We build assembly, welding and printing machines and need a motor-driven rotary indexing table to carry fixtures from station to station.
We will make it ourselves, 400 a year, as a premium unit: accuracy and long life come before price, but it must sell against catalogue units.

1. Five equal stations, either direction, with a step in 1.3 s or less. The table waits at each station as long as the controller wants.
2. Station error within 20 arcseconds. No play in rotation, at rest or moving.
3. At rest it carries 10,000 N downwards, or 7,000 N sideways acting 250 mm above the table face. It holds 350 N m of torque with the power off.
4. It turns tooling that needs up to 45 N m.
5. Table face 220 mm across. Our tooling plates are 25 mm thick, with a 120 mm centring bore, eight M8 screws and two 10 mm dowels on a 170 mm circle.
6. The centre stands still and carries a 100 mm plate (eight M6 on a 55 mm circle) above the tooling plate. Cables pass through a clear 35 mm hole.
7. Table face 150 mm above a flat machine plate. Four M10 screws hold the unit, lying flat or standing on its side.
8. On the drive side the plate ends 130 mm from the table's axis, with 300 mm of free depth past its edge. Width over everything: 540 mm at most.
9. Mass 45 kg at most.
10. The machine gives 400 V three-phase through a contactor, and 24 V DC. It has no positioning drive. It needs a stop signal and an "in position" signal; a broken wire must never read as "in position".
11. Indoor use with dust and oil splashes; drive to IP54. Lubricated for life. The drive must come off without opening the sealed inside.
12. We are a machining shop. We grind flat and round faces, but not curved surfaces, and the volume won't pay for permanent moulds.

The designer's answer:

**What the loads ask**

- A sideways force of 7,000 N acts 250 mm above the table face. The radial bearing's middle lies 32.5 mm below that face, so the tilt is 7,000 × 0.2825 = 1,980 N m. Gravity can't hold that, so the table needs a bearing that pulls it down.
- A station error of 20 arcseconds is 0.0066 mm at a radius of 68 mm. Gear backlash must not reach the table.
- 350 N m must be held by shape, without the motor or brake.
- The machine only switches a motor on and off, so the mechanism itself must make the stop exact.

**Choosing how it steps**

| Choice | Option | At the brief's limits | Verdict |
|---|---|---|---|
| Stepping | Five-slot Geneva wheel | Peak speed 1.5 times the cam's for the same step time; its locking arc needs a running gap | Has play |
| | Servo and gear | Needs a positioning drive | Not available |
| | Barrel cam and rollers | Dwell is a straight rib between two rollers | Chosen |
| Rollers | Five | In mid-step one roller is on the cam; the next stand 72° away, past its edge | Can't brace |
| | Ten | Rollers on both sides of the cam's middle | Chosen |
| Drive | Motor in line with the cam | 150 + 244 (motor alone) + 180 = 574 mm | Over 540 mm |
| | Right-angle gear motor | 485 mm | Chosen |
| Housing | Grey iron | About 6.5 kg of aluminium becomes about 18 kg; the unit nears 48 kg | Over 45 kg |
| | Cast aluminium | 36.8 kg in all | Chosen |

**Fitting a cam beside an open centre**

The cam lies under the table, its axis 66 mm to one side and 60 mm above the base. It is 85 mm across and 80 mm long. Its chamber has a radius of 44.5 mm, which leaves 66 − 44.5 − 17.5 = 4.0 mm of wall to the cable bore. Moving the cam 4 mm inwards would open that wall, so the roller circle stays at 136 mm.

One cam turn moves the table 72° in 300° and rests for 60°. Speed builds and fades along sine curves, each over 30% of the step. At its steepest the table turns 72/300/0.7 = 0.343 times as fast as the cam. Halfway down the contact, at a cam radius of 36.9 mm, the pressure angle is atan(0.343 × 68/36.9) = 32°.

**Taking out the play**

At rest two rollers straddle a 22 mm rib. While the table moves, rollers on both sides of the cam's middle still press on the ribs between them. The working flank is cut 0.015 mm into the roller's nominal place: 0.010 takes up the roller's play on its pin and 0.005 is preload. The idle flank has 0.1 mm of clearance, so the roller can turn.

At 350 N m one roller takes 350/0.0647 = 5.4 kN.

- Contact over 11.2 mm of a 20 mm roller gives about 1,300 MPa, so cam and rollers must be hard.
- The pin's weakest section is its 12 mm shank with a 5.5 mm hole: 5,400 N × 7.1 mm / 163 mm³ = 235 MPa.
- A bought 19 mm cam follower has an 8 mm stud, which would see about 760 MPa. So I make plain rollers on thick pins.

**Holding the table down**

A 160 × 200 needle thrust bearing carries the weight on an aluminium seat: 10,000 N / 10,290 mm² = 1.0 MPa. A 70 × 95 needle bearing centres the table on a fixed column. A smaller thrust bearing, 75 × 100, sits in a recess in the table's top, under a flange screwed to the column. A washer ground to fit preloads both thrust bearings.

Under full tilt the flange is pulled with 1,980/(0.090 + 0.044) = 14.8 kN. The worst of its eight M6 screws takes 14.8/8 + 14.8 × 44/(4 × 27.5) = 7.8 kN, or 390 MPa, so high-tensile screws are needed; their class isn't in the parts list yet. The column is tied to the housing by a 16 mm floor, two ribs and a cross wall.

**Drive and signals**

A bought 0.25 kW helical-worm gear motor gives 45 rpm and 40 N m on a 20 mm keyed shaft. A step takes 300/270 = 1.11 s. The 45 N m load needs 45 × 0.343 = 15.4 N m at the cam; friction and preload use part of the rest.

The motor hangs past the machine plate's edge, 262 mm below the plate's face and no nearer than 146 mm to the table's axis.

Two notched discs on the free shaft end pass inductive sensors. The notch opens 49° at the rim, inside the 60° dwell. The sensors are normally closed, so they conduct only over a notch, and a broken wire reads as "not in position".

**Pieces for a machining shop**

| Piece | Material | Process | What it asks of the shape |
|---|---|---|---|
| Housing | A356, T6 | Sand cast, machined | Draft, fillets, cores open to the base |
| Table | 42CrMo4 | Turned, ground | Pin holes bored from the bearing seat |
| Barrel cam | 31CrMoV9 | Turned, five-axis milled, nitrided | Rounded groove corners; bore and straight rib ground |
| Rollers, pins | 100Cr6, 16MnCr5 | Turned, hardened, ground | Plain round faces |
| Cam shaft | 42CrMo4 | Turned, milled, ground | Thread relief |
| Cover ring, centring ring, flange, washer, spacer, nut ring | C45 | Turned, ground | Fits cut in one holding |
| Caps, switching discs | 11SMnPb30 | Turned, zinc plated | Spigot and seal bore in one chucking |
| Adapter | 6061-T6 | Turned | Both centring bores in one chucking |
| Sensor bracket | S235 | Milled | Straight drilled holes |
| Base cover, rating plate, shims | S235, 5052, spring steel | Laser cut | One thickness |
| Gasket | NBR | Cut from sheet | Flat outline |

Bearings, seals, O-rings, lock nut, keys, screws, plugs, sensors and gear motor are bought in catalogue sizes.

**Order of assembly**

1. The cam enters through the base, and the shaft slides through it from the drive side.
2. Spacer, taper bearings, nut ring and lock nut follow. Ground shims under the caps centre the cam and preload its bearings.
3. The greased large thrust bearing, rim seal and inner needle ring go in from above.
4. With the cam in dwell, the table is lowered with its rollers, about 20 K warmer than the housing.
5. The preload is tried and the washer ground. Flange, counter bearing and rings then go in as one.
6. The base is closed; adapter and gear motor, discs and sensors are fitted.
7. 0.6 litres of oil go in. A unit lying flat and one on its side swap drain and vent plugs, and each has its own level plug.

**Check against the brief**

| Need | Verdict |
|---|---|
| 1. Five stations, 1.3 s | Met: the table moves for 1.11 s, and either way, as the cam's curve is symmetrical and swapping two phases reverses the motor. The brake must stop the cam within the notch's 49°, or 0.18 s at full speed: to be tested |
| 2. 20 arcseconds, no play | To be tested. Pin places and rollers must together keep within 0.0066 mm, and the milled flanks within their 0.005 mm of preload; the model sets neither tolerance yet |
| 3. 10,000 N down | To be tested: only 1.0 MPa on the seat, but part of it is a ledge 9.5 mm thick over the cam chamber |
| 3. 7,000 N at 250 mm | To be tested: I estimate 50 MPa at the column's root and 0.05 mm of lift |
| 3. 350 N m, power off | Met at a station: 235 MPa in the pin, whose core yields at about 590; the roller contact makes 0.3 × 1,300 = 390 MPa of shear, and the cam's core bears about 460. If power fails between stations, 350 × 0.343 = 120 N m reaches the cam, and brake and worm gear must hold it. That is three times the gear motor's rated 40 N m, so this stays open: it takes a stronger gear and brake, unless the buyer needs the 350 N m only at stations, which we must ask |
| 4. 45 N m moving | To be tested: I estimate about 30 of the motor's 40 N m |
| 5. Tooling plate | Met: 220 mm face, 120 mm spigot, 170 mm circle with eight M8 and two 10 mm dowel holes |
| 6. Fixed centre | Met: its face is 32 mm above the table, 7 mm above the tooling; 100 mm across, eight M6 on 55 mm; bore 35 mm |
| 7. Height and mounting | Met: 150 mm; four M10, on the base or side feet |
| 8. Room | Met: 485 mm wide, 262 mm deep past the edge |
| 9. 45 kg | Met: 36.8 kg |
| 10. Supply and signals | Met: 400 V motor, 24 V brake and sensors; one disc for each signal, and a broken wire reads as "not in position" |
| 11. Drive to IP54 | Met by the motor's rating |
| 11. Lubrication for life, sealing | To be tested; the wear life of cam, rollers and bearings is still to be worked out |
| 11. Drive comes off | Met: the cap and its shaft seal stay in place |
| 12. Shop and volume | Met: no permanent moulds, no curved grinding |
| Price | Not costed: to be set against catalogue units before release |

**What I trade away**

The cam's curved flanks are polished after nitriding, not ground, so smoothness and freedom from play between stations rest on the milling. Only the straight rib, which sets the stations, is ground. Rollers, radial bearing, shims and washer are all picked or ground to fit. That costs bench time on every unit, but avoids tighter tolerances on every piece.

design.py (build123d, millimetres) builds the pieces and their assembly, and ends with product, the parts list, where each made piece names the folder of its shop programs. Its other words: bodies: what moves as one, the first standing still; joins: how the copies of a body hold; joints: a tree, each at 0 in the pose drawn; holds_by: the pair that keeps a setting, or hand, or load; followers: pushed along until they touch; order: each copy with the way it comes from, and how far; show: about six seconds of the product at work; stands: false if it is held, hung or bolted down; mounted: what a wall, door or bench holds; pushed: stays until it is moved on; part_of: the larger machine; carries: the load of its use; yearly: how many are made in a year; spec: the ratings, loads, sizes and flows of such a product; fills: oil, gas, sand, potting or vacuum in a vessel, not drawn; tolerances: datums, sizes and fits that matter, by piece. Part 1 of 2:

FILE: design.py
"""Motorised barrel-cam rotary indexing table, 220 mm, five stations, standing on its side feet."""
from math import cos, hypot, pi, radians, sin, sqrt, tan

from build123d import *


# In the housing, z runs along the table's axis from the base, x along the cam shaft, and the feet point to -y.
HEIGHT, AXIS_H, BORE = 150, 150, 35
RUN, PRESS, SEAT, SLIP = 0.04, 0.04, 0.02, 0.1  # fits, on the diameter; SEAT is for ground faces

# Indexing: stations, rollers, degrees of cam that move the table, share of them spent in gathering speed
STATIONS, ROLLERS, MOTION, RAMP = 5, 10, 300, 0.3
CAM_Y, CAM_Z = -66, 60
CAM_D, CAM_L, CAM_BORE = 85, 80, 30
TRACK_FLOOR, TRACK_CORNER, TRACK_PLAY = 26.5, 4, 0.1  # the play is at a roller's idle flank
TRACK_BRACE = SEAT / 2 + 0.005  # the working flank takes up a roller's play on its pin, and preloads it
HAND_OVER, BRACE_END = 3, 40  # table degrees from the cam's middle: a roller changes flank within the first, and bears up to the second
RIB_ENDS = [(196, 30, 26), (101, 20, 33), (-88, 20, -33)]  # thin rib ends are cut back: angle, diameter, floor
ROLLER_R, ROLLER_D, ROLLER_W, ROLLER_BORE, ROLLER_FLOAT = 68, 20, 13, 14, 0.1
PIN_HEAD_D, PIN_HEAD_T, PIN_D, PIN_SHANK, PIN_HOLE, PIN_TAP, OIL_FLAT, OIL_FLAT_AT = 17, 2, 12, 18, 19, 8, 6.6, 160
PIN_JOURNAL = ROLLER_W + 2 * ROLLER_FLOAT
PIN_FOOT = -PIN_JOURNAL - PIN_HEAD_T

# Bought bearings (AXK 160200, AXK 75100, NKI 70/25, 32005), shaft seals and lock nut: bore, outside, width
THRUST, COUNTER, RADIAL, TAPER = (160, 200, 7), (75, 100, 6), (70, 95, 25), (25, 47, 15)
RIM_SEAL, NECK_SEAL, SHAFT_SEAL, LOCK_NUT = (200, 212, 7), (90, 110, 8), (22, 35, 7), (25, 38, 8.2)
NUT_RING = (TAPER[0] + SLIP, 30, 3)  # the abutment that DIN 5418 gives a 32005 at its small end: it keeps the lock nut off the cage

# O-rings are squeezed 22%
CAP_ORING, RING_ORING, FLANGE_ORING, ORING_CORD, GROOVE_W, GROOVE_DEPTH, LEAD_IN = 43, 104, 64, 2, 2.65, 1.55, 1.2

# Table and what sits in it; the tooling plate takes eight M8 screws and two ISO 8734 dowels
TABLE_D, TABLE_T, LAND_D = 220, 20, RIM_SEAL[0]
TOOLING_R, TOOLING_AT, TOOLING_TAP, DOWEL_AT, DOWEL_D, DOWEL_DEPTH = 85, 31.5, 14, 54, 10, 15
COVER_D, RECESS, COVER_BORE, COVER_SCREW_R, JACK_R, JACK_AT = 155, 12, 110, 70, 64, 144
RING_D, RING_H = 120, 12
RING_BORE, RING_SPIGOT, COVER_T = 102, 11.6, RECESS - 0.1  # the tooling plate bears on the table, clear of the cover ring
RING_SEAT = COVER_BORE + 0.06  # H6/p6: the press fit alone holds the centring ring down on its O-ring
FLANGE_D, FLANGE_T, FLANGE_Z, FLANGE_R, FLANGE_SUNK, FLANGE_TAP = 100, 14, 182, 27.5, 8, 12
HUB_Z, SEAT_Z, COLUMN_Z, SPIGOT_D, SPIGOT_L, WASHER_T, COVER_TAP = 104, 114, 130, 44, 4, 5, 14
RECESS_Z, STEP_Z, SHOULDER_Z = HEIGHT - RECESS, SEAT_Z + THRUST[2], COLUMN_Z - RADIAL[2] - 0.2
WASHER_Z, COVER_Z, RADIAL_SEAT = RECESS_Z + COUNTER[2], RECESS_Z + COVER_T, RADIAL[1] - PRESS

# Housing
BASE_W, BASE_TOP, BASE_T, BASE_CORNER, MOUNT_D, SPOT_FACE = 200, 96, 15, 15, 11, 2
RIM_R, RIM_Z, RIM_T, EAR_Y, COLLAR_Z, DECK_Z = 130, 120, 16, -15, 129.5, 115
PAD_X, PAD_Y, WALL_Y, FOOT_W, RELIEF_L, RELIEF_DEPTH = 114.5, -110, -125, 24, 60, 7
PAD_BASE_Y, CASE_Y, DRUM_R, DRAFT, RIM_DRAFT, FILLET, ROOT = -129, -3, 90, 1, 0.4, 5, 3
CHAMBER_X, CHAMBER_R, CHAMBER_CORNER, CHANNEL_R, CHANNEL_Z, CHANNEL_CORNER, COLUMN_R = 86, 44.5, 20, 82, 88, 4, 40
WALL, FLOOR, CROSS_WALL, STEM_R, RIB_T, RIB_AT, DUCT_W, DUCT_H = 10, 16, 14, 29, 10, (50, 130), 28, 35
LID_X, LID_Y, LID_T, LID_CORNER, LID_RECESS, GASKET_T, GASKET_SET = 99, (-124, -7), 4, 10, 5.5, 1, 0.88
PLATE_W, PLATE_H, PLATE_T, PLATE_Z, PLATE_Y, RIVET_D, RIVET_L = 100, 36, 0.8, 90, -123, 2, 5
THRUST_POCKET, RIM_SEAL_Z = THRUST[1] + 1, COLLAR_Z - RIM_SEAL[2]

# Cam shaft and its side flanges; places along it are counted from the table's axis
BEARING_X, SHAFT_D, LAND_END, DRIVE_D, DRIVE_END = 84, 35, 127.5, 20, -255
SWITCH_D, SWITCH_END = 15, 180
CAM_KEY, DRIVE_KEY = (8, 7, 63, 4, 0), (6, 6, 70, 3.5, -205)  # DIN 6885 A: width, height, length, depth in the shaft, place
CAP_HUB_D, CAP_END = 48, 128
CAP_D, CAP_T, CAP_R, CAP_LIP, CAP_SUNK, SHIM = 77, 8, 32, 2, 0.3, (40, 46.5, 1.2)
ADAPTER_D, ADAPTER_T, NECK_D, GEAR_FACE, ADAPTER_R, ADAPTER_AT = 116, 11, 88, 150, 50, 60
BEARING_END = BEARING_X + TAPER[2]
NUT_X = BEARING_END + NUT_RING[2]
CAP_SPIGOT, CAP_HUB, ADAPTER_L = PAD_X - CAP_T - BEARING_END - SHIM[2], CAP_END - PAD_X, GEAR_FACE - PAD_X

# Switching
DISC_D, DISC_W, NOTCH_W, NOTCH_FLOOR, NOTCH_CORNER, SET_SCREW_AT = 48, 11, 20, 19, 4, -15
SENSOR_X, SENSOR_D, SENSOR_L, SENSOR_GAP, SENSOR_NUT = (137.5, 166), 12, 70, 1, (17, 4)
BRACKET_L, BRACKET_Y, BRACKET_T, BRACKET_W, BRACKET_PITCH, WAIST_W, WAIST_DEPTH = 61, -24, 14, 28, 20, 8, 3

# Gear motor, about its output axis: x along that axis, y toward the fan, z up
GEAR_W, GEAR_CASE_W, GEAR_FRONT, GEAR_BACK, GEAR_TOP, WORM_Z, WORM_CAP_D = 116, 60, -52, 60, 45, -42.5, 54
GEAR_HUB_R, LOBE_R, LOBE_W, SOLE_W, SOLE_Z, SOLE_T = 38, 44, 24, (86, 76), -82, 8
GEAR_SPIGOT_D, GEAR_SPIGOT_L, GEAR_R, GEAR_TAP, HOLLOW_D, COWL_LAP = 55, 3, 35, 16, 35, 20
GLAND, BREATHER = (20, 24, 22, 8), (8, 10, 14, 6)  # thread, across flats, height, thread length
MOTOR_FLANGE_D, MOTOR_FLANGE_Y, SHIELD_W, SHIELD_Y, FRAME_D, FIN_H, FIN_PITCH = 120, (78, 100), 104, (115, 127), 98, 57, 8.5
COWL_W, COWL_D, COWL_Y, TAG = 124, 136, (218, 322), (44, 84, 1)
BOX_X, BOX_SEAM, BOX_Y, BOX_H, GLAND_AT, BREATHER_AT = (-97, -48), -82, (125, 230), 94, (-67, 168), (-40, 35)
GLAND_SEAT = (29, 1.5)
GLAND_Z = BOX_H / 2 + GLAND_SEAT[1]

# ISO 4762 screws: pitch, clearance hole, head, counterbore
SCREWS = {4: (0.7, 4.5, 7, 8), 5: (0.8, 5.5, 8.5, 10), 6: (1, 6.6, 10, 11), 8: (1.25, 9, 13, 15), 10: (1.5, 11, 16, 18)}
SUNK, COUNTERSINK, SENSOR_HOLE = 0.5, {4: 9, 5: 11.2}, SENSOR_D + 0.3
BOTTOM, TOP = (Align.CENTER, Align.CENTER, Align.MIN), (Align.CENTER, Align.CENTER, Align.MAX)


def circle_of(radius, count, start=0):
    return [(radius * cos(radians(start + 360 * k / count)), radius * sin(radians(start + 360 * k / count))) for k in range(count)]


def chamfered(points):
    """The corners (r, z) of a turned outline; a third number is the chamfer at that corner."""
    out = []
    for before, (r, z, *size), after in zip(points[-1:] + points, points, points[1:] + points[:1]):
        for u, v, *_ in (before, after) if size else ():
            share = size[0] / hypot(u - r, v - z)
            out.append((r + (u - r) * share, z + (v - z) * share))
        out += [] if size else [(r, z)]
    return out


def section(points):
    return Face(Wire.make_polygon([(r, 0, z) for r, z in chamfered(points)]))


def ring(bore, outside, width, edge=0.3):
    return [(bore / 2, 0, edge), (outside / 2, 0, edge), (outside / 2, width, edge), (bore / 2, width, edge)]


def holes(plane, places, d, depth):
    with Locations(plane), Locations(*places):
        Cylinder(d / 2, depth, align=TOP, mode=Mode.SUBTRACT)


def threads(plane, places, size, depth):
    """Blind threads, drilled three pitches deeper."""
    pitch = SCREWS[size][0]
    holes(plane, places, size, depth)
    holes(plane, places, size - pitch, depth + 3 * pitch)


def screw_seats(plane, places, size, depth, sunk=None):
    holes(plane, places, SCREWS[size][1], depth)
    holes(plane, places, SCREWS[size][3], sunk or size + SUNK)


def level(z):
    return Plane.XY.offset(z)


def underside(z):
    return Plane((0, 0, z), (-1, 0, 0), (0, 0, -1))


def turned(outline):
    with BuildPart() as piece:
        revolve(section(outline), Axis.Z)
    return piece.part


# Hole patterns
ROLLER_PLACES = circle_of(ROLLER_R, ROLLERS)
TOOLING_HOLES, DOWEL_HOLES = circle_of(TOOLING_R, 8, TOOLING_AT), circle_of(TOOLING_R, 2, DOWEL_AT)
COVER_HOLES, JACK_HOLES = circle_of(COVER_SCREW_R, 5, 90), circle_of(JACK_R, 2, JACK_AT)
FLANGE_HOLES, FLANGE_THREADS = circle_of(FLANGE_R, 8, 22.5), circle_of(FLANGE_R, 8)
CAP_HOLES, ADAPTER_HOLES, GEAR_HOLES = circle_of(CAP_R, 4, 45), circle_of(ADAPTER_R, 4, ADAPTER_AT), circle_of(GEAR_R, 4)
MOUNT_HOLES, BASE_DOWEL = [(-85, 81), (85, 81), (-58, -138), (58, -138)], [(0, -138)]
RIM_HOLES = [(x, y) for x, y in circle_of(124, 12) if y > WALL_Y + 2]
EAR_HOLES = [(x, y) for x in (-116, 116) for y in (0, 10)]
FOOT_HOLES, STRIP_HOLES = [(x, z) for x in (-88, 88) for z in (14, 101)], [(-35, BASE_T / 2), (35, BASE_T / 2)]
PLATE_HOLES = [(x, z) for x in (4 - PLATE_W / 2, PLATE_W / 2 - 4) for z in (4 - PLATE_H / 2, PLATE_H / 2 - 4)]
LID_HOLES = [(x, y) for x in (-90, -56, -21, 21, 56, 90) for y in (-117, -14.5)] + [(x, CAM_Y + y) for x in (-92.5, 92.5) for y in (-20, 20)]
# Oil ports, about the cam shaft. A unit that lies on its base swaps drain and fill, and has a level port of its own
DRAIN_PORT, LEVEL_PORT, BASE_LEVEL_PORT, FILL_PORT = PORTS = [(-39, 28), (10, -45), (-46, -5), (39, -45)]
BRACKET_HOLES = [(BRACKET_Y - CAM_Y, way * BRACKET_PITCH / 2) for way in (-1, 1)]

# The housing's machined sides, and their threads: places, height of the mouth, size, depth, use
SIDES = {"base": underside(0), "top": level(0), "feet": Plane((0, -AXIS_H, 0), (1, 0, 0), (0, -1, 0)),
         "right": Plane((PAD_X, CAM_Y, CAM_Z), (0, 1, 0), (1, 0, 0)), "left": Plane((-PAD_X, CAM_Y, CAM_Z), (0, -1, 0), (-1, 0, 0))}
HOUSING_THREADS = {
    "base": [(LID_HOLES, -LID_RECESS, 4, 11, "base cover")],
    "top": [(FLANGE_HOLES, COLUMN_Z, 6, 18, "centring flange"), (RIM_HOLES, RIM_Z, 4, 8, "guard"), (EAR_HOLES, RIM_Z, 5, 9, "switches")],
    "feet": [(FOOT_HOLES, 0, 10, 18, "feet"), (STRIP_HOLES, 0, 6, 10, "stop strip")],
    "right": [(CAP_HOLES, -CAP_T, 5, 12, "bearing cap"), (BRACKET_HOLES, 0, 4, 11, "sensor bracket")],
    "left": [(CAP_HOLES, -CAP_T, 5, 12, "bearing cap"), (ADAPTER_HOLES, 0, 6, 16, "adapter")]}
PLUG_D, PLUG_L, PLUG_TAP, PLUG_PITCH = 10, 8, 10, 1
VENT = (PLUG_D, 13, 14, PLUG_L)


# ---- Housing ----------------------------------------------------------------------------------
def housing_outside(stock=0):
    """The outside as cast; stock lies on the faces that are machined."""
    rim_low, pad = RIM_Z - RIM_T, PAD_X + stock
    with BuildPart() as body:
        with BuildSketch(Plane.XZ) as drum:
            Polygon((0, -stock), (DRUM_R + FILLET + 0.5, -stock), (DRUM_R + FILLET + 0.5, BASE_T), (DRUM_R, BASE_T), (DRUM_R, rim_low), (RIM_R, rim_low),
                    (RIM_R - RIM_DRAFT, RIM_Z + stock), (TABLE_D / 2 + stock, RIM_Z + stock), (TABLE_D / 2 + stock * 0.8, COLLAR_Z + stock), (0, COLLAR_Z + stock), align=None)
            fillet([v for v in drum.vertices() if abs(v.X - DRUM_R) < 1e-6], FILLET)
        revolve(axis=Axis.Z)
        with BuildSketch(level(rim_low)):  # the rim ends in two ears above the side pads
            with Locations((0, EAR_Y)):
                Rectangle(3 * RIM_R, RIM_R, align=(Align.CENTER, Align.MAX))
                Rectangle(2 * pad, EAR_Y - WALL_Y, align=(Align.CENTER, Align.MAX), mode=Mode.SUBTRACT)
        extrude(amount=2 * RIM_T, mode=Mode.SUBTRACT)
        with BuildSketch(level(-stock)) as flange:
            with Locations((0, BASE_TOP)):
                Rectangle(BASE_W, BASE_TOP + AXIS_H + stock + 0.5, align=(Align.CENTER, Align.MAX))
            fillet(flange.vertices().group_by(Axis.Y)[-1], BASE_CORNER)
        extrude(amount=BASE_T + stock, taper=DRAFT)
        with BuildSketch(level(DECK_Z)) as case:  # cam case and feet
            with Locations((0, CASE_Y)):
                Rectangle(BASE_W, CASE_Y + AXIS_H + stock, align=(Align.CENTER, Align.MAX))
            with Locations((0, WALL_Y)):
                Rectangle(BASE_W - 2 * FOOT_W, AXIS_H, align=(Align.CENTER, Align.MAX), mode=Mode.SUBTRACT)
            fillet([v for v in case.vertices() if abs(v.Y - WALL_Y) < 1e-6], FILLET)
        extrude(amount=-DECK_Z - stock, taper=-DRAFT)
        for z, y, x in ((-stock, PAD_BASE_Y - stock / 5, pad + stock * 0.7), (DECK_Z, PAD_Y, pad)):  # side pads
            with BuildSketch(level(z)), Locations((0, EAR_Y)):
                Rectangle(2 * x, EAR_Y - y, align=(Align.CENTER, Align.MAX))
        loft()
        fillet([e for e in body.edges() if e.length > 75 and e.center().Z < RIM_Z - 1 and e.is_interior], ROOT)
    return body.part


def housing_rooms(low=0):
    """The cam chamber, and the dry room with its cable duct; both are open to the base. Two ribs and the cross wall tie the column to the drum."""
    with BuildPart() as rooms:
        with BuildSketch(Plane.YZ) as chamber:
            with Locations((CAM_Y, low)):
                Rectangle(2 * CHAMBER_R, CAM_Z + CHAMBER_R - low, align=(Align.CENTER, Align.MIN))
            outer, inner = chamber.vertices().group_by(Axis.Y)[-1].sort_by(Axis.X)
            fillet(inner, CHAMBER_R)
            fillet(chamber.vertices().sort_by_distance(outer.center())[0], CHAMBER_CORNER)
        extrude(amount=CHAMBER_X, both=True)
        fillet([e for e in rooms.edges() if abs(e.center().X) > CHAMBER_X - 1e-3 and e.center().Z > low + 1e-3], FILLET)
        with BuildSketch(level(low)) as dry:
            Circle(DRUM_R - WALL)
            Circle(STEM_R, mode=Mode.SUBTRACT)
            split(bisect_by=Plane.ZX.offset(CAM_Y + CHAMBER_R + CROSS_WALL))
            for angle in RIB_AT:
                Rectangle(DRUM_R, RIB_T, angle, align=(Align.MIN, Align.CENTER), mode=Mode.SUBTRACT)
            fillet(dry.vertices(), FILLET + 1)
        extrude(amount=CHANNEL_Z - FLOOR - low)
        fillet(rooms.faces().filter_by(Plane.XY).filter_by_position(Axis.Z, CHANNEL_Z - FLOOR - 1, CHANNEL_Z - FLOOR + 1).edges(), FILLET)
        with BuildSketch(Plane.ZX) as duct:
            with Locations((low, 0)):
                Rectangle(DUCT_H - low, DUCT_W, align=(Align.MIN, Align.CENTER))
            fillet(duct.vertices().group_by(Axis.X)[-1], 2 * FILLET)
        extrude(amount=BASE_TOP + WALL)
    return rooms.part


TOP_CUT = [(0, -1), (BORE / 2, -1), (BORE / 2, COLUMN_Z - SPIGOT_L - 1), (SPIGOT_D / 2, COLUMN_Z - SPIGOT_L - 1), (SPIGOT_D / 2, COLUMN_Z),
           ((RADIAL[0] + SEAT) / 2, COLUMN_Z, 0.3), ((RADIAL[0] + SEAT) / 2, SHOULDER_Z), (COLUMN_R, SHOULDER_Z), (COLUMN_R, CHANNEL_Z), (CHANNEL_R, CHANNEL_Z),
           (CHANNEL_R, SEAT_Z), (THRUST_POCKET / 2, SEAT_Z), (THRUST_POCKET / 2, RIM_SEAL_Z), (RIM_SEAL[1] / 2, RIM_SEAL_Z), (RIM_SEAL[1] / 2, HEIGHT), (0, HEIGHT)]
RELIEF_R = RELIEF_L**2 / (8 * RELIEF_DEPTH) + RELIEF_DEPTH / 2
RELIEF_AT = (-AXIS_H + RELIEF_DEPTH - RELIEF_R, DECK_Z / 2)


def lid_outline(play=0):
    with BuildSketch() as outline, Locations((0, sum(LID_Y) / 2)):
        RectangleRounded(2 * (LID_X + play), LID_Y[1] - LID_Y[0] + 2 * play, LID_CORNER + play)
    return outline.sketch


def make_housing():
    outside, rooms = housing_outside(), housing_rooms()
    with BuildPart() as housing:
        add(outside)
        with Locations((0, 0, COLLAR_Z)):
            Cylinder(COLUMN_R, COLUMN_Z - COLLAR_Z, align=BOTTOM)
        add(rooms, mode=Mode.SUBTRACT)
        with BuildSketch(Plane.XZ) as seats:
            Polygon(*chamfered(TOP_CUT), align=None)
            fillet(seats.vertices().filter_by_position(Axis.Y, CHANNEL_Z - 1, CHANNEL_Z + 1), CHANNEL_CORNER)
        revolve(axis=Axis.Z, mode=Mode.SUBTRACT)
        split(bisect_by=SIDES["feet"], keep=Keep.BOTTOM)
        with BuildSketch(Plane.YZ), Locations(RELIEF_AT):
            Circle(RELIEF_R)
        extrude(amount=PAD_X, both=True, mode=Mode.SUBTRACT)
        with BuildSketch(Plane.XZ.offset(-PLATE_Y)), Locations((0, PLATE_Z - PLATE_H / 2 - 4)):  # flat for the rating plate
            RectangleRounded(PLATE_W + 12, RIM_Z, 10, align=(Align.CENTER, Align.MIN))
        extrude(amount=WALL, mode=Mode.SUBTRACT)
        holes(Plane.XZ.offset(-PLATE_Y), [(x, PLATE_Z + z) for x, z in PLATE_HOLES], RIVET_D, RIVET_L + 1)
        extrude(lid_outline(0.5), LID_RECESS, mode=Mode.SUBTRACT)
        holes(SIDES["base"], MOUNT_HOLES, MOUNT_D, BASE_T)
        holes(level(DECK_Z), MOUNT_HOLES[2:], SCREWS[10][3], DECK_Z - BASE_T + SPOT_FACE)
        holes(SIDES["base"], BASE_DOWEL, DOWEL_D, BASE_T)
        holes(SIDES["right"], [(0, 0)], TAPER[1], 2 * PAD_X)
        holes(SIDES["right"], PORTS, PLUG_D, PLUG_TAP)
        holes(SIDES["right"], PORTS, PLUG_D - PLUG_PITCH, PAD_X - CHAMBER_X + FILLET)
        for side in ("right", "left"):
            holes(SIDES[side], [(0, 0)], CAP_D + 0.5, CAP_T)
            with Locations(SIDES[side].offset(-CAP_T)):  # lead-in for the cap's O-ring
                Cone(TAPER[1] / 2, TAPER[1] / 2 + LEAD_IN * tan(radians(30)), LEAD_IN, align=TOP, mode=Mode.SUBTRACT)
        for side, rows in HOUSING_THREADS.items():
            for places, mouth, size, depth, _ in rows:
                threads(SIDES[side].offset(mouth), places, size, depth)
    return housing.part


def lid_face():
    with BuildSketch() as lid:
        add(lid_outline())
        Circle(BORE / 2, mode=Mode.SUBTRACT)
        with Locations(*LID_HOLES):
            Circle(SCREWS[4][1] / 2, mode=Mode.SUBTRACT)
    return lid.sketch


def gasket_face():
    lid = lid_face()
    with BuildSketch() as gasket:
        add(lid)
        with Locations((0, CAM_Y)):
            RectangleRounded(2 * CHAMBER_X, 2 * CHAMBER_R, FILLET, mode=Mode.SUBTRACT)
    return gasket.sketch


def plate_face():
    with BuildSketch() as plate:
        RectangleRounded(PLATE_W, PLATE_H, 2)
        with Locations(*PLATE_HOLES):
            Circle(RIVET_D / 2 + 0.2, mode=Mode.SUBTRACT)
    return plate.sketch


def make_base_cover():
    face = lid_face()
    with BuildPart() as lid:
        extrude(face, LID_T)
        with Locations(underside(0)), Locations(*LID_HOLES):
            CounterSinkHole(SCREWS[4][1] / 2, COUNTERSINK[4] / 2, LID_T, 90)
    return lid.part


def make_gasket():
    return extrude(gasket_face(), GASKET_T)


def make_rating_plate():
    return extrude(plate_face(), PLATE_T)


# ---- Table and centre -------------------------------------------------------------------------
TABLE_OUTLINE = [(r, z - HEIGHT, *edge) for r, z, *edge in [
    (COUNTER[0] / 2 + 1, RECESS_Z), (COVER_D / 2, RECESS_Z), (COVER_D / 2, HEIGHT, 0.4), (TABLE_D / 2, HEIGHT, 1), (TABLE_D / 2, HEIGHT - TABLE_T, 0.5),
    (LAND_D / 2, HEIGHT - TABLE_T), (LAND_D / 2, STEP_Z, 1), ((THRUST[0] - SLIP) / 2, STEP_Z), ((THRUST[0] - SLIP) / 2, HUB_Z, 1),
    (RADIAL_SEAT / 2, HUB_Z, 0.5), (RADIAL_SEAT / 2, COLUMN_Z), (RADIAL[1] / 2 - 5, COLUMN_Z), (RADIAL[1] / 2 - 5, COLUMN_Z + 1), (COUNTER[0] / 2 + 1, COLUMN_Z + 1)]]


def make_table():
    with BuildPart() as table:
        revolve(section(TABLE_OUTLINE), Axis.Z)
        threads(level(0), TOOLING_HOLES, 8, TOOLING_TAP)
        holes(level(0), DOWEL_HOLES, DOWEL_D, DOWEL_DEPTH)
        threads(level(-RECESS), COVER_HOLES, 6, COVER_TAP)
        holes(underside(HUB_Z - HEIGHT), ROLLER_PLACES, PIN_D, PIN_HOLE)
        threads(underside(HUB_Z - HEIGHT + PIN_HOLE), ROLLER_PLACES, 5, PIN_TAP)
    return table.part


COVER_OUTLINE = ring(COVER_BORE, COVER_D - SEAT, COVER_T, 0.4)


def make_cover_ring():
    with BuildPart() as cover:
        revolve(section(COVER_OUTLINE), Axis.Z)
        screw_seats(level(COVER_T), COVER_HOLES, 6, COVER_T)
        holes(level(COVER_T), JACK_HOLES, 8, COVER_T)
    return cover.part


# The step at the spigot's end holds an O-ring against the table.
RING_OUTLINE = [(RING_BORE / 2, -RING_SPIGOT, 0.3), (COVER_BORE / 2 - GROOVE_W, -RING_SPIGOT, 0.3), (COVER_BORE / 2 - GROOVE_W, GROOVE_DEPTH - COVER_T),
                (RING_SEAT / 2, GROOVE_DEPTH - COVER_T, 0.3), (RING_SEAT / 2, 0), (RING_D / 2, 0), (RING_D / 2, RING_H, 1),
                (NECK_SEAL[1] / 2, RING_H, 0.5), (NECK_SEAL[1] / 2, RING_H - NECK_SEAL[2]), (RING_BORE / 2, RING_H - NECK_SEAL[2])]


def make_centring_ring():
    return turned(RING_OUTLINE)


FLANGE_OUTLINE = [(r, z - FLANGE_Z, *edge) for r, z, *edge in [
    (BORE / 2, FLANGE_Z, 1), (FLANGE_D / 2, FLANGE_Z, 0.5), (FLANGE_D / 2, FLANGE_Z - FLANGE_T, 0.5), (NECK_SEAL[0] / 2, FLANGE_Z - FLANGE_T),
    (NECK_SEAL[0] / 2, WASHER_Z + WASHER_T, 1), ((COUNTER[0] - RUN) / 2, WASHER_Z + WASHER_T), ((COUNTER[0] - RUN) / 2, COLUMN_Z, 0.5),
    ((SPIGOT_D - RUN) / 2, COLUMN_Z), ((SPIGOT_D - RUN) / 2, COLUMN_Z - SPIGOT_L, 0.5), (BORE / 2, COLUMN_Z - SPIGOT_L, 0.5)]]
FLANGE_GROOVE_R = (FLANGE_ORING + ORING_CORD) / 2


def make_centring_flange():
    with BuildPart() as flange:
        revolve(section(FLANGE_OUTLINE), Axis.Z)
        with BuildSketch(Plane.XZ), Locations((FLANGE_GROOVE_R, COLUMN_Z - FLANGE_Z)):  # its O-ring lies outside the screws
            Rectangle(GROOVE_W, 2 * GROOVE_DEPTH)
        revolve(axis=Axis.Z, mode=Mode.SUBTRACT)
        screw_seats(level(0), FLANGE_HOLES, 6, FLANGE_Z - COLUMN_Z, FLANGE_SUNK)
        threads(level(0), FLANGE_THREADS, 6, FLANGE_TAP)
    return flange.part


WASHER_OUTLINE = ring(COUNTER[0] + SLIP, COUNTER[1] - 1, WASHER_T)  # ground to the thickness that preloads both thrust bearings


def make_fitting_washer():
    return turned(WASHER_OUTLINE)


# Roller and pin have their origin on the table's underside. The roller is a plain bearing, carried over its whole width.
ROLLER_OUTLINE = [(r, z - ROLLER_W - ROLLER_FLOAT, edge) for r, z, edge in ring(ROLLER_BORE, ROLLER_D, ROLLER_W, 0.4)]
PIN_SHANK_D, PIN_JOURNAL_D = PIN_D + SEAT, ROLLER_BORE - SEAT
PIN_OUTLINE = [(SCREWS[5][1] / 2, PIN_SHANK), (PIN_SHANK_D / 2, PIN_SHANK, 0.8), (PIN_SHANK_D / 2, 0), (PIN_JOURNAL_D / 2, 0), (PIN_JOURNAL_D / 2, -PIN_JOURNAL),
               (PIN_HEAD_D / 2, -PIN_JOURNAL), (PIN_HEAD_D / 2, PIN_FOOT), (SCREWS[5][1] / 2, PIN_FOOT)]


def make_roller():
    return turned(ROLLER_OUTLINE)


def make_roller_pin():
    """A flat along head and journal lets oil into the roller; it is turned to the side on which the cam never presses."""
    with BuildPart() as pin:
        revolve(section(PIN_OUTLINE), Axis.Z)
        with Locations(underside(PIN_FOOT)):
            CounterSinkHole(SCREWS[5][1] / 2, COUNTERSINK[5] / 2, PIN_JOURNAL, 90)
        split(bisect_by=Plane.YZ.offset(OIL_FLAT), keep=Keep.BOTTOM)
    return pin.part


# ---- Barrel cam: z along its shaft, x toward the rollers --------------------------------------
def stroke(t):
    """Share of a step at share t of its time: sine acceleration, steady speed, sine deceleration."""
    if t > 0.5:
        return 1 - stroke(1 - t)
    ramp = min(max(t, 0), RAMP)
    return ((ramp - RAMP / pi * sin(pi * ramp / RAMP)) / 2 + max(t - RAMP, 0)) / (1 - RAMP)


def table_angle(cam_angle):
    """Cam angle 0 is the middle of the dwell."""
    turns, rest = divmod(cam_angle, 360)
    return 360 / STATIONS * (turns + stroke((rest - (360 - MOTION) / 2) / MOTION))


def flank_gap(swing):
    """Between a flank and a roller that stands swing degrees from the cam's middle, counted positive if the flank is the one toward the middle.
    So rollers on both sides of the middle brace on the ribs between them at every angle; the preload builds and fades along a half wave."""
    braced = min(max(min(swing + HAND_OVER, BRACE_END + 2 * HAND_OVER - swing) / (2 * HAND_OVER), 0), 1)
    return TRACK_PLAY - (TRACK_PLAY + TRACK_BRACE) * sin(braced * pi / 2) ** 2


def track_flanks(side, angle, radius):
    """The two ends, along the cam, of all that a roller sweeps at this angle and radius."""
    ends = []
    for lag in (k / 4 for k in range(-200, 201)):
        swing = side * 180 / ROLLERS + table_angle(angle + lag)
        across = radius * sin(radians(lag)) - (ROLLER_R * cos(radians(swing)) + CAM_Y)
        for way in (-1, 1):
            half = ROLLER_D / 2 + flank_gap(-way * swing)
            if abs(across) < half:
                ends.append(ROLLER_R * sin(radians(swing)) + way * sqrt(half**2 - across**2))
    return min(ends), max(ends)


def track_section(side, angle):
    foot, top, bulge = TRACK_FLOOR + TRACK_CORNER, CAM_D / 2 + 0.5, 1 - sqrt(0.5)
    rows = [(r, *track_flanks(side, angle, r)) for r in (foot, foot + 2, (foot + top) / 2, top - 3, top)]
    _, near, far = rows[0]
    corner = TRACK_CORNER * (far - near) / ROLLER_D
    rows = [(TRACK_FLOOR + TRACK_CORNER * rise, near + corner * inset, far - corner * inset) for rise, inset in ((0, 1), (bulge, bulge))] + rows
    low, high = ([Vector(row[0], 0, row[k]).rotate(Axis.Z, -angle) for row in rows] for k in (1, 2))
    curves = [Edge.make_spline(points) for points in (low[:3], low[2:], high[:1:-1], high[2::-1])]
    return Face(Wire([*curves[:2], Edge.make_line(low[-1], high[-1]), *curves[2:], Edge.make_line(high[0], low[0])]))


CAM_OUTLINE = [(r, z - CAM_L / 2, edge) for r, z, edge in ring(CAM_BORE, CAM_D, CAM_L, 0.5)]
CAM_KEYWAY = CAM_BORE / 2 + CAM_KEY[1] - CAM_KEY[3] + 0.3
RIB_CUTS = [(circle_of(TRACK_FLOOR + 0.5 + d / 2, 1, -angle)[0], d, floor) for angle, d, floor in RIB_ENDS]


def make_barrel_cam():
    with BuildPart() as cam:
        revolve(section(CAM_OUTLINE), Axis.Z)
        Box(CAM_KEYWAY, CAM_KEY[0], CAM_L, align=(Align.MIN, Align.CENTER, Align.CENTER), mode=Mode.SUBTRACT)
        # One track takes the even rollers and one the odd.
        for side, angles in ((1, range(-252, 217, 6)), (-1, range(-144, 325, 6))):
            loft([track_section(side, angle) for angle in angles], mode=Mode.SUBTRACT)
        for place, d, floor in RIB_CUTS:
            with Locations((*place, floor)):
                Cylinder(d / 2, CAM_L, align=BOTTOM if floor > 0 else TOP, mode=Mode.SUBTRACT)
    return cam.part


# ---- Cam shaft --------------------------------------------------------------------------------
THREAD_SPAN, THREAD_RELIEF = (BEARING_END, NUT_X + LOCK_NUT[2] + 2), (22.6, 3)  # M25 x 1.5 for the lock nut
SHAFT_STEPS = [(DRIVE_D - SEAT, DRIVE_END, -LAND_END), (SHAFT_SEAL[0], -LAND_END, -BEARING_END), (TAPER[0] + SEAT, -BEARING_END, -BEARING_X),
               (SHAFT_D, -BEARING_X, -CAM_L / 2), (CAM_BORE - SEAT, -CAM_L / 2, CAM_L / 2 - 1), (TAPER[0] + SEAT, CAM_L / 2 - 1, BEARING_END - THREAD_RELIEF[1]),
               (THREAD_RELIEF[0], BEARING_END - THREAD_RELIEF[1], BEARING_END), (LOCK_NUT[0], *THREAD_SPAN), (SHAFT_SEAL[0], THREAD_SPAN[1], LAND_END),
               (SWITCH_D - RUN, LAND_END, SWITCH_END)]


def shaft_outline(steps):
    """Each step is chamfered at the end over which things are slid."""
    ends = [((d / 2, a, 0.7), (d / 2, b)) if b < -CAM_L / 2 else ((d / 2, a), (d / 2, b, 0.7)) if d not in (SHAFT_D, THREAD_RELIEF[0]) else ((d / 2, a), (d / 2, b)) for d, a, b in steps]
    return [(0, DRIVE_END), *[corner for pair in ends for corner in pair], (0, SWITCH_END)]


def key_plane(key, d):
    """The floor of a keyway, with x along the shaft."""
    return Plane((d / 2 - key[3], 0, key[4]), (0, 0, 1), (1, 0, 0))


def make_cam_shaft():
    with BuildPart() as shaft:
        revolve(section(shaft_outline(SHAFT_STEPS)), Axis.Z)
        for key, d in ((CAM_KEY, CAM_BORE), (DRIVE_KEY, DRIVE_D)):  # the drive end is a keyed shaft 20 to DIN 6885
            with BuildSketch(key_plane(key, d)):
                SlotOverall(key[2], key[0])
            extrude(amount=key[1], mode=Mode.SUBTRACT)
    return shaft.part


SPACER_OUTLINE = ring(TAPER[0] + SLIP, SHAFT_D - 1, BEARING_X - CAM_L / 2)


def make_spacer():
    return turned(SPACER_OUTLINE)


NUT_RING_OUTLINE = ring(*NUT_RING, 0.2)


def make_nut_ring():
    return turned(NUT_RING_OUTLINE)


def shim_face():
    with BuildSketch() as shim:
        Circle(SHIM[1] / 2)
        Circle(SHIM[0] / 2, mode=Mode.SUBTRACT)
    return shim.sketch


def make_shim():
    """The pair is ground to the thicknesses that centre the cam and preload its bearings by 0.06."""
    return extrude(shim_face(), SHIM[2])


# Cap and adapter have their origin on the housing's side pad
CAP_FOOT, CAP_SEAL_Z = -CAP_T - CAP_SPIGOT, CAP_HUB - CAP_LIP - SHAFT_SEAL[2]
GROOVE_Z = -CAP_T - CAP_SPIGOT / 2
CAP_OUTLINE = [(SHIM[0] / 2, CAP_FOOT), ((TAPER[1] - RUN) / 2, CAP_FOOT, 0.5), ((TAPER[1] - RUN) / 2, -CAP_T), (CAP_D / 2, -CAP_T, 0.3), (CAP_D / 2, -CAP_SUNK, 0.3),
               ((CAP_HUB_D - RUN) / 2, -CAP_SUNK), ((CAP_HUB_D - RUN) / 2, CAP_HUB, 1.5), (SHAFT_SEAL[0] / 2 + 1, CAP_HUB), (SHAFT_SEAL[0] / 2 + 1, CAP_HUB - CAP_LIP),
               (SHAFT_SEAL[1] / 2, CAP_HUB - CAP_LIP), (SHAFT_SEAL[1] / 2, -CAP_LIP, 1), (SHIM[0] / 2, -CAP_LIP)]


def make_bearing_cap():
    with BuildPart() as cap:
        revolve(section(CAP_OUTLINE), Axis.Z)
        with BuildSketch(Plane.XZ), Locations((TAPER[1] / 2, GROOVE_Z)):
            Rectangle(2 * GROOVE_DEPTH, GROOVE_W)
        revolve(axis=Axis.Z, mode=Mode.SUBTRACT)
        screw_seats(level(0), CAP_HOLES, 5, CAP_T)
    return cap.part


ADAPTER_OUTLINE = [(CAP_HUB_D / 2, 0, 0.8), (ADAPTER_D / 2, 0, 0.5), (ADAPTER_D / 2, ADAPTER_T, 0.5), (NECK_D / 2, ADAPTER_T), (NECK_D / 2, ADAPTER_L, 0.5),
                   (GEAR_SPIGOT_D / 2, ADAPTER_L, 0.5), (GEAR_SPIGOT_D / 2, ADAPTER_L - GEAR_SPIGOT_L - 1), (CAP_HUB_D / 2, ADAPTER_L - GEAR_SPIGOT_L - 1)]
GEAR_SUNK = 17.5


def make_adapter():
    with BuildPart() as adapter:
        revolve(section(ADAPTER_OUTLINE), Axis.Z)
        holes(level(ADAPTER_T), ADAPTER_HOLES, SCREWS[6][1], ADAPTER_T)
        screw_seats(underside(0), GEAR_HOLES, 6, ADAPTER_L, GEAR_SUNK)
    return adapter.part


# ---- Switching --------------------------------------------------------------------------------
DISC_OUTLINE = [(SWITCH_D / 2, 0, 0.5), (DISC_D / 2, 0, 1), (DISC_D / 2, DISC_W, 1), (SWITCH_D / 2, DISC_W, 0.5)]
SET_SCREW = Plane((*circle_of(DISC_D / 2, 1, SET_SCREW_AT)[0], DISC_W / 2), (0, 0, 1), (*circle_of(1, 1, SET_SCREW_AT)[0], 0))


def make_switching_cam():
    """Its notch passes the sensor during the dwell."""
    with BuildPart() as disc:
        revolve(section(DISC_OUTLINE), Axis.Z)
        with BuildSketch(), Locations((0, -NOTCH_FLOOR)):
            RectangleRounded(NOTCH_W, NOTCH_W, NOTCH_CORNER, align=(Align.CENTER, Align.MAX))
        extrude(amount=DISC_W, mode=Mode.SUBTRACT)
        holes(SET_SCREW, [(0, 0)], 6, DISC_D / 2)
    return disc.part


SENSOR_HOLES = [(x - PAD_X, 0) for x in SENSOR_X]
WAIST_X = sum(SENSOR_X) / 2 - PAD_X


def make_sensor_bracket():
    with BuildPart() as bracket:
        Box(BRACKET_L, BRACKET_W, BRACKET_T, align=(Align.MIN, Align.CENTER, Align.CENTER))
        with Locations((WAIST_X, 0, BRACKET_T / 2)):
            Box(WAIST_W, BRACKET_W, WAIST_DEPTH, align=TOP, mode=Mode.SUBTRACT)
        holes(level(BRACKET_T / 2), SENSOR_HOLES, SENSOR_HOLE, BRACKET_T)  # for M12 x 1 sensors
        holes(Plane.YZ.offset(BRACKET_L), [(y, 0) for _, y in BRACKET_HOLES], SCREWS[4][1], BRACKET_L)
    return bracket.part


# ---- Bought parts -----------------------------------------------------------------------------
def hex_socket(top, across, depth):
    with BuildSketch(level(top)) as socket:
        RegularPolygon(across / 2, 6, major_radius=False)
    extrude(socket.sketch, -depth, mode=Mode.SUBTRACT)


def make_screw(d, length):
    head = SCREWS[d][2] / 2
    with BuildPart() as screw:
        revolve(section([(0, -length), (d / 2, -length, d / 10), (d / 2, 0), (head, 0), (head, d, d / 12), (0, d)]), Axis.Z)
        hex_socket(d, d - 1, 0.55 * d)
    return screw.part


def make_countersunk_screw(d, length):
    with BuildPart() as screw:
        revolve(section([(0, -length), (d / 2, -length, d / 10), (d / 2, -0.62 * d), (1.12 * d, 0), (0, 0)]), Axis.Z)
        hex_socket(0, 0.625 * d, d / 2)
    return screw.part


def make_set_screw(d, length):
    with BuildPart() as screw:
        revolve(section([(0, -length), (d / 2, -length, d / 10), (d / 2, 0), (0, 0)]), Axis.Z)
        hex_socket(0, d / 2, length * 0.4)
    return screw.part


def make_rivet():
    return turned([(0, -RIVET_L), (RIVET_D / 2, -RIVET_L), (RIVET_D / 2, 0), (0.9 * RIVET_D, 0), (0.9 * RIVET_D, 1.3, 0.9), (0, 1.3)])


def make_key(key):
    return extrude(SlotOverall(key[2], key[0]), key[1])


def make_seal(bore, outside, width):
    return turned([(bore / 2 + 1, 0), (outside / 2, 0), (outside / 2, width), (bore / 2 + 1, width), (bore / 2 - 0.2, width / 2)])


def make_o_ring(middle):
    """As fitted, with its cord's middle at this radius."""
    return Torus(middle, ORING_CORD / 2)


def make_lock_nut():
    bore, outside, width = LOCK_NUT
    with BuildPart() as nut:
        revolve(section([(bore / 2, 0), (outside / 2, 0, 3), (outside / 2, width), (bore / 2, width)]), Axis.Z)
        with PolarLocations(outside / 2, 4):
            Box(4, 5, width, align=BOTTOM, mode=Mode.SUBTRACT)
    return nut.part


def make_thrust_bearing(bore, outside, width):
    """One washer, and the needle cage with the other."""
    return turned(ring(bore, outside, 1, 0.1)), turned([(r, z + 1, edge) for r, z, edge in ring(bore, outside, width - 1, 0.1)])


def make_needle_bearing(bore, outside, width):
    return turned(ring(bore, bore + 10, width)), turned(ring(bore + 10 + RUN, outside, width))


def make_taper_bearing(bore, outside, width):
    """The cone with its rollers, and the cup."""
    r, big = bore / 2, outside / 2
    cone = [(r, 0, 0.5), (r + 6, 0), (big - 1.55, 3.5), (big - 3.55, width - 2), (r + 3.5, width - 2), (r + 3.5, width), (r, width)]
    return turned(cone), turned([(big - 1.5, 3.5), (big, 3.5), (big, width, 0.5), (big - 3.9, width)])


def make_sensor():
    r, top = SENSOR_D / 2, SENSOR_L
    with BuildPart() as sensor:
        revolve(section([(0, 0), (r, 0, 0.5), (r, top - 22), (r - 0.8, top - 22), (r - 0.8, top - 15), (r - 1.3, top - 14.5), (r - 0.8, top - 14), (r - 0.8, top - 8), (r, top - 8), (r, top, 0.5), (4.1, top), (4.1, top - 8), (0, top - 8)]), Axis.Z)
        with Locations(level(top - 8)), PolarLocations(2.5, 4, 45):  # M12 plug
            Cylinder(0.5, 6, align=BOTTOM)
    return sensor.part


def make_sensor_nut():
    with BuildPart() as nut:
        with BuildSketch():
            RegularPolygon(SENSOR_NUT[0] / 2, 6, major_radius=False)
            Circle(SENSOR_D / 2, mode=Mode.SUBTRACT)
        extrude(amount=SENSOR_NUT[1])
    return nut.part


def make_gland(d, across, height, thread):
    """Also the shape of the breathers."""
    with BuildPart() as gland:
        revolve(section([(0, -thread), (d / 2, -thread), (d / 2, 0), (across * 0.46, 0), (across * 0.46, height, d / 7), (d / 4, height), (d / 4, height * 0.8), (0, height * 0.8)]), Axis.Z)
        for z, high in ((0, 0.2), (0.35, 0.3)):
            with BuildSketch(level(z * height)):
                RegularPolygon(across / 2, 6, major_radius=False)
            extrude(amount=high * height)
    return gland.part


def across(y):
    """A plane across the motor's axis that looks toward the gearbox."""
    return Plane.XZ.offset(-y)


def gear_case():
    with BuildPart() as case:
        with BuildSketch(Plane.YZ):
            Polygon((GEAR_FRONT, SOLE_Z + SOLE_T), (MOTOR_FLANGE_Y[0], SOLE_Z + SOLE_T), (MOTOR_FLANGE_Y[0], GEAR_TOP - 10), (GEAR_BACK, GEAR_TOP),
                    (GEAR_FRONT + 6, GEAR_TOP), (GEAR_FRONT, GEAR_TOP - 4), align=None)
        extrude(amount=GEAR_CASE_W / 2, both=True)
        fillet([e for e in case.edges() if abs(e.center().X) > 1 and e.center().Z > SOLE_Z + SOLE_T + 1], 2.5)
        with Locations((0, 0, GEAR_TOP)):  # the die's parting line
            Box(1, 2 * GEAR_BACK, 1, mode=Mode.SUBTRACT)
        with BuildSketch(Plane.YZ) as hub:  # output hub with four screw bosses
            Circle(GEAR_HUB_R)
            for angle in (0, 90):
                RectangleRounded(2 * LOBE_R, LOBE_W, 4, angle)
            fillet([v for v in hub.vertices() if abs(hypot(v.X, v.Y) - GEAR_HUB_R) < 0.01], 5)
        extrude(amount=GEAR_W / 2, both=True)
        fillet(case.edges().group_by(Axis.X)[0], 2)
        fillet([e for e in case.edges() if abs(abs(e.center().X) - GEAR_CASE_W / 2) < 0.01 and hypot(e.center().Y, e.center().Z) < LOBE_R + 2 and e.is_interior], ROOT)
        with BuildSketch(level(SOLE_Z)) as sole:
            Polygon(*[(way * SOLE_W[k] / 2, y) for way, k, y in ((-1, 0, GEAR_FRONT + 2), (1, 0, GEAR_FRONT + 2), (1, 1, GEAR_BACK), (-1, 1, GEAR_BACK))], align=None)
            fillet(sole.vertices(), 8)
        extrude(amount=SOLE_T + 1)
        with Locations(across(GEAR_FRONT - 3)), Locations((0, WORM_Z)):  # worm bearing boss and its closing cap
            Cylinder(WORM_CAP_D / 2 + 4, 20, align=TOP)
            Cylinder(WORM_CAP_D / 2, 2, align=TOP, mode=Mode.SUBTRACT)
            Cylinder(WORM_CAP_D / 2 - 1.5, 2, align=TOP)
        holes(across(GEAR_FRONT - 3), [(x, WORM_Z + z) for x, z in circle_of(20, 2, 135)], 4, 2)
        flange = Plane.YZ.offset(GEAR_W / 2)
        with Locations(flange):
            Cylinder((GEAR_SPIGOT_D - RUN) / 2, GEAR_SPIGOT_L, align=BOTTOM)
        holes(flange, GEAR_HOLES, 6, GEAR_TAP)
        holes(flange.offset(GEAR_SPIGOT_L), [(0, 0)], HOLLOW_D + SLIP, 2 * GEAR_W)
        Cylinder(HOLLOW_D / 2 + 3 + SLIP, GEAR_CASE_W + SLIP, rotation=(0, 90, 0), mode=Mode.SUBTRACT)
        holes(Plane.YZ.offset(GEAR_CASE_W / 2), [BREATHER_AT], BREATHER[0], BREATHER[3] + 2)
    return case.part


def motor_frame():
    with BuildPart() as motor:
        with Locations(across(MOTOR_FLANGE_Y[0])):
            Cylinder(MOTOR_FLANGE_D / 2, MOTOR_FLANGE_Y[1] - MOTOR_FLANGE_Y[0], align=TOP)
            Cylinder(FRAME_D / 2, COWL_Y[0] + COWL_LAP - MOTOR_FLANGE_Y[0], align=TOP)
        with Locations(across(sum(MOTOR_FLANGE_Y) / 2)):
            Torus(MOTOR_FLANGE_D / 2, 1, mode=Mode.SUBTRACT)
        holes(across(MOTOR_FLANGE_Y[0]), [(0, 52)], 5, 8)
        with BuildSketch(across(SHIELD_Y[0])):  # end shield with the holes of the tie bolts
            RectangleRounded(SHIELD_W, SHIELD_W, 9)
            with GridLocations(SHIELD_W - 16, SHIELD_W - 16, 2, 2):
                Circle(2.5, mode=Mode.SUBTRACT)
        extrude(amount=SHIELD_Y[0] - SHIELD_Y[1])
        with BuildSketch(across(SHIELD_Y[1])):  # cooling fins
            with GridLocations(FIN_PITCH, 0, 9, 1):
                Rectangle(2.5, 2 * FIN_H)
            with GridLocations(0, FIN_PITCH, 1, 9):
                Rectangle(2 * FIN_H, 2.5)
            Circle(COWL_D / 2 - 4, mode=Mode.INTERSECT)
        extrude(amount=SHIELD_Y[1] - COWL_Y[0] - COWL_LAP)
    return motor.part


def fan_cowl():
    with BuildPart() as cowl:
        for wall, depth, mode in ((0, COWL_Y[1] - COWL_Y[0], Mode.ADD), (1.5, COWL_LAP, Mode.SUBTRACT)):
            with BuildSketch(across(COWL_Y[0])):
                Circle(COWL_D / 2 - wall)
                Rectangle(COWL_W - 2 * wall, COWL_W - 2 * wall, mode=Mode.INTERSECT)
            extrude(amount=-depth, mode=mode)
        with BuildSketch(Plane.XY) as crown:  # it draws in toward the grille
            Polygon((0, COWL_Y[0]), (COWL_D / 2 + 1, COWL_Y[0]), (COWL_D / 2 + 1, COWL_Y[0] + 30), (COWL_W / 2 + 1, COWL_Y[1]), (0, COWL_Y[1]), align=None)
            fillet(crown.vertices().group_by(Axis.Y)[-1].sort_by(Axis.X)[-1], 12)
        revolve(axis=Axis.Y, mode=Mode.INTERSECT)
        with Locations(across(COWL_Y[1])), GridLocations(9, 36, 8, 2):
            Box(5, 31, 8, mode=Mode.SUBTRACT)
    return cowl.part


def terminal_box():
    lid, middle, length = Plane.YZ.offset(BOX_X[0]), (sum(BOX_Y) / 2, 0), BOX_Y[1] - BOX_Y[0]
    with BuildPart() as box:
        with BuildSketch(lid), Locations(middle):
            RectangleRounded(length, BOX_H, 7)
        extrude(amount=BOX_X[1] - BOX_X[0])
        fillet(box.edges().group_by(Axis.X)[0], 3)
        with BuildSketch(Plane.YZ.offset(BOX_SEAM)), Locations(middle):  # the lid's seam and screws
            Rectangle(2 * length, 2 * BOX_H)
            RectangleRounded(length - 4, BOX_H - 4, 5, mode=Mode.SUBTRACT)
        extrude(amount=1.5, mode=Mode.SUBTRACT)
        with Locations(lid), Locations(middle), GridLocations(length - 12, BOX_H - 12, 2, 2):
            Cylinder(7.5, 8, mode=Mode.SUBTRACT)
            Cylinder(3.5, 4, align=BOTTOM)
        with Locations((*GLAND_AT, BOX_H / 2)):  # the gland's seat
            Cylinder(GLAND_SEAT[0] / 2, GLAND_SEAT[1], align=BOTTOM)
        holes(level(GLAND_Z), [GLAND_AT], GLAND[0], GLAND[3] + 4)
    return box.part


def make_gear_motor():
    parts = [gear_case(), motor_frame(), fan_cowl(), terminal_box()]
    with BuildPart() as unit:
        add(parts)
    return unit.part


def make_hollow_shaft():
    with BuildPart() as shaft:
        Cylinder(HOLLOW_D / 2, GEAR_W)
        Cylinder(HOLLOW_D / 2 + 3, GEAR_CASE_W)
        Hole(DRIVE_D / 2)
        Box(DRIVE_D / 2 + DRIVE_KEY[1] - DRIVE_KEY[3] + 0.3, DRIVE_KEY[0], GEAR_W, align=(Align.MIN, Align.CENTER, Align.CENTER), mode=Mode.SUBTRACT)
    return shaft.part


# ---- Assembly ---------------------------------------------------------------------------------
UNIT = Location((0, HEIGHT, AXIS_H), (90, 0, 0))
SHAFT = UNIT * Plane((0, CAM_Y, CAM_Z), (0, 0, 1), (1, 0, 0)).location
BASE, RIGHT, LEFT = (UNIT * SIDES[side].location for side in ("base", "right", "left"))
PLATE = UNIT * Plane.XZ.offset(-PLATE_Y).location * Pos(0, PLATE_Z)
SHAFT_AT = (0, HEIGHT - CAM_Z, AXIS_H + CAM_Y)
GEAR = Pos(SHAFT_AT) * Pos(-GEAR_FACE - GEAR_W / 2, 0, 0)
BRACKET = Pos(PAD_X, SHAFT_AT[1], AXIS_H + BRACKET_Y)

LID_Z = LID_RECESS - GASKET_SET - LID_T

if __name__ == "__main__":
    def at(z, places=((0, 0),), frame=UNIT):
        return [frame * Pos(x, y, z) for x, y in places]

    def up(z):
        return UNIT * Pos(0, 0, z)

    def both(z):
        return [side * Pos(0, 0, z) for side in (RIGHT, LEFT)]

    thrust_washer, thrust_cage = make_thrust_bearing(*THRUST)
    counter_washer, counter_cage = make_thrust_bearing(*COUNTER)
    radial_inner, radial_outer = make_needle_bearing(*RADIAL)
    cone, cup = make_taper_bearing(*TAPER)
    roller, pin, cap, disc, sensor, nut = make_roller(), make_roller_pin(), make_bearing_cap(), make_switching_cam(), make_sensor(), make_sensor_nut()
    shim, shaft_seal, o_ring = make_shim(), make_seal(*SHAFT_SEAL), make_o_ring(TAPER[1] / 2 - GROOVE_DEPTH + ORING_CORD / 2)
    m4x12, m5x40 = make_countersunk_screw(4, 12), make_countersunk_screw(5, 40)
    m4x70, m5x12, m6x16, m6x25, m6x30, m6x60 = (make_screw(*size) for size in ((4, 70), (5, 12), (6, 16), (6, 25), (6, 30), (6, 60)))
    set_screw, plug, rivet = make_set_screw(6, 16), make_set_screw(PLUG_D, PLUG_L), make_rivet()
    assembly = Compound(children=[
        UNIT * make_housing(),  # Housing-1
        up(LID_Z) * make_base_cover(),  # Base cover-1
        up(LID_RECESS - (GASKET_T + GASKET_SET) / 2) * make_gasket(),  # Gasket-1
        *[place * m4x12 for place in at(-LID_Z, LID_HOLES, BASE)],  # Base cover screw
        *[place * plug for place in at(0, [DRAIN_PORT, LEVEL_PORT, BASE_LEVEL_PORT], RIGHT)],  # Oil plug
        RIGHT * Pos(FILL_PORT) * make_gland(*VENT),  # Vent plug-1
        PLATE * make_rating_plate(),  # Rating plate-1
        *[place * rivet for place in at(PLATE_T, PLATE_HOLES, PLATE)],  # Plate pin
        SHAFT * make_barrel_cam(),  # Barrel cam-1
        SHAFT * make_cam_shaft(),  # Cam shaft-1
        SHAFT * key_plane(CAM_KEY, CAM_BORE).location * make_key(CAM_KEY),  # Cam key-1
        SHAFT * key_plane(DRIVE_KEY, DRIVE_D).location * make_key(DRIVE_KEY),  # Drive key-1
        SHAFT * Pos(0, 0, CAM_L / 2) * make_spacer(),  # Spacer-1
        SHAFT * Pos(0, 0, BEARING_END) * make_nut_ring(),  # Nut ring-1
        SHAFT * Pos(0, 0, NUT_X) * make_lock_nut(),  # Lock nut-1
        *[place * cone for place in both(BEARING_X - PAD_X)],  # Taper bearing cone
        *[place * cup for place in both(BEARING_X - PAD_X)],  # Taper bearing cup
        *[place * shim for place in both(BEARING_END - PAD_X)],  # Shim
        *[place * cap for place in both(0)],  # Bearing cap
        *[place * o_ring for place in both(GROOVE_Z)],  # O-ring
        *[place * shaft_seal for place in both(CAP_SEAL_Z)],  # Shaft seal
        *[place * m5x12 for side in (RIGHT, LEFT) for place in at(-5 - SUNK, CAP_HOLES, side)],  # Cap screw
        up(SEAT_Z) * thrust_washer,  # Thrust bearing washer-1
        up(SEAT_Z) * thrust_cage,  # Thrust bearing cage-1
        up(RIM_SEAL_Z) * make_seal(*RIM_SEAL),  # Rim seal-1
        up(SHOULDER_Z) * radial_inner,  # Needle bearing inner ring-1
        up(COLUMN_Z - RADIAL[2]) * radial_outer,  # Needle bearing outer ring-1
        up(HEIGHT) * make_table(),  # Table-1
        *[place * roller for place in at(HUB_Z, ROLLER_PLACES)],  # Roller
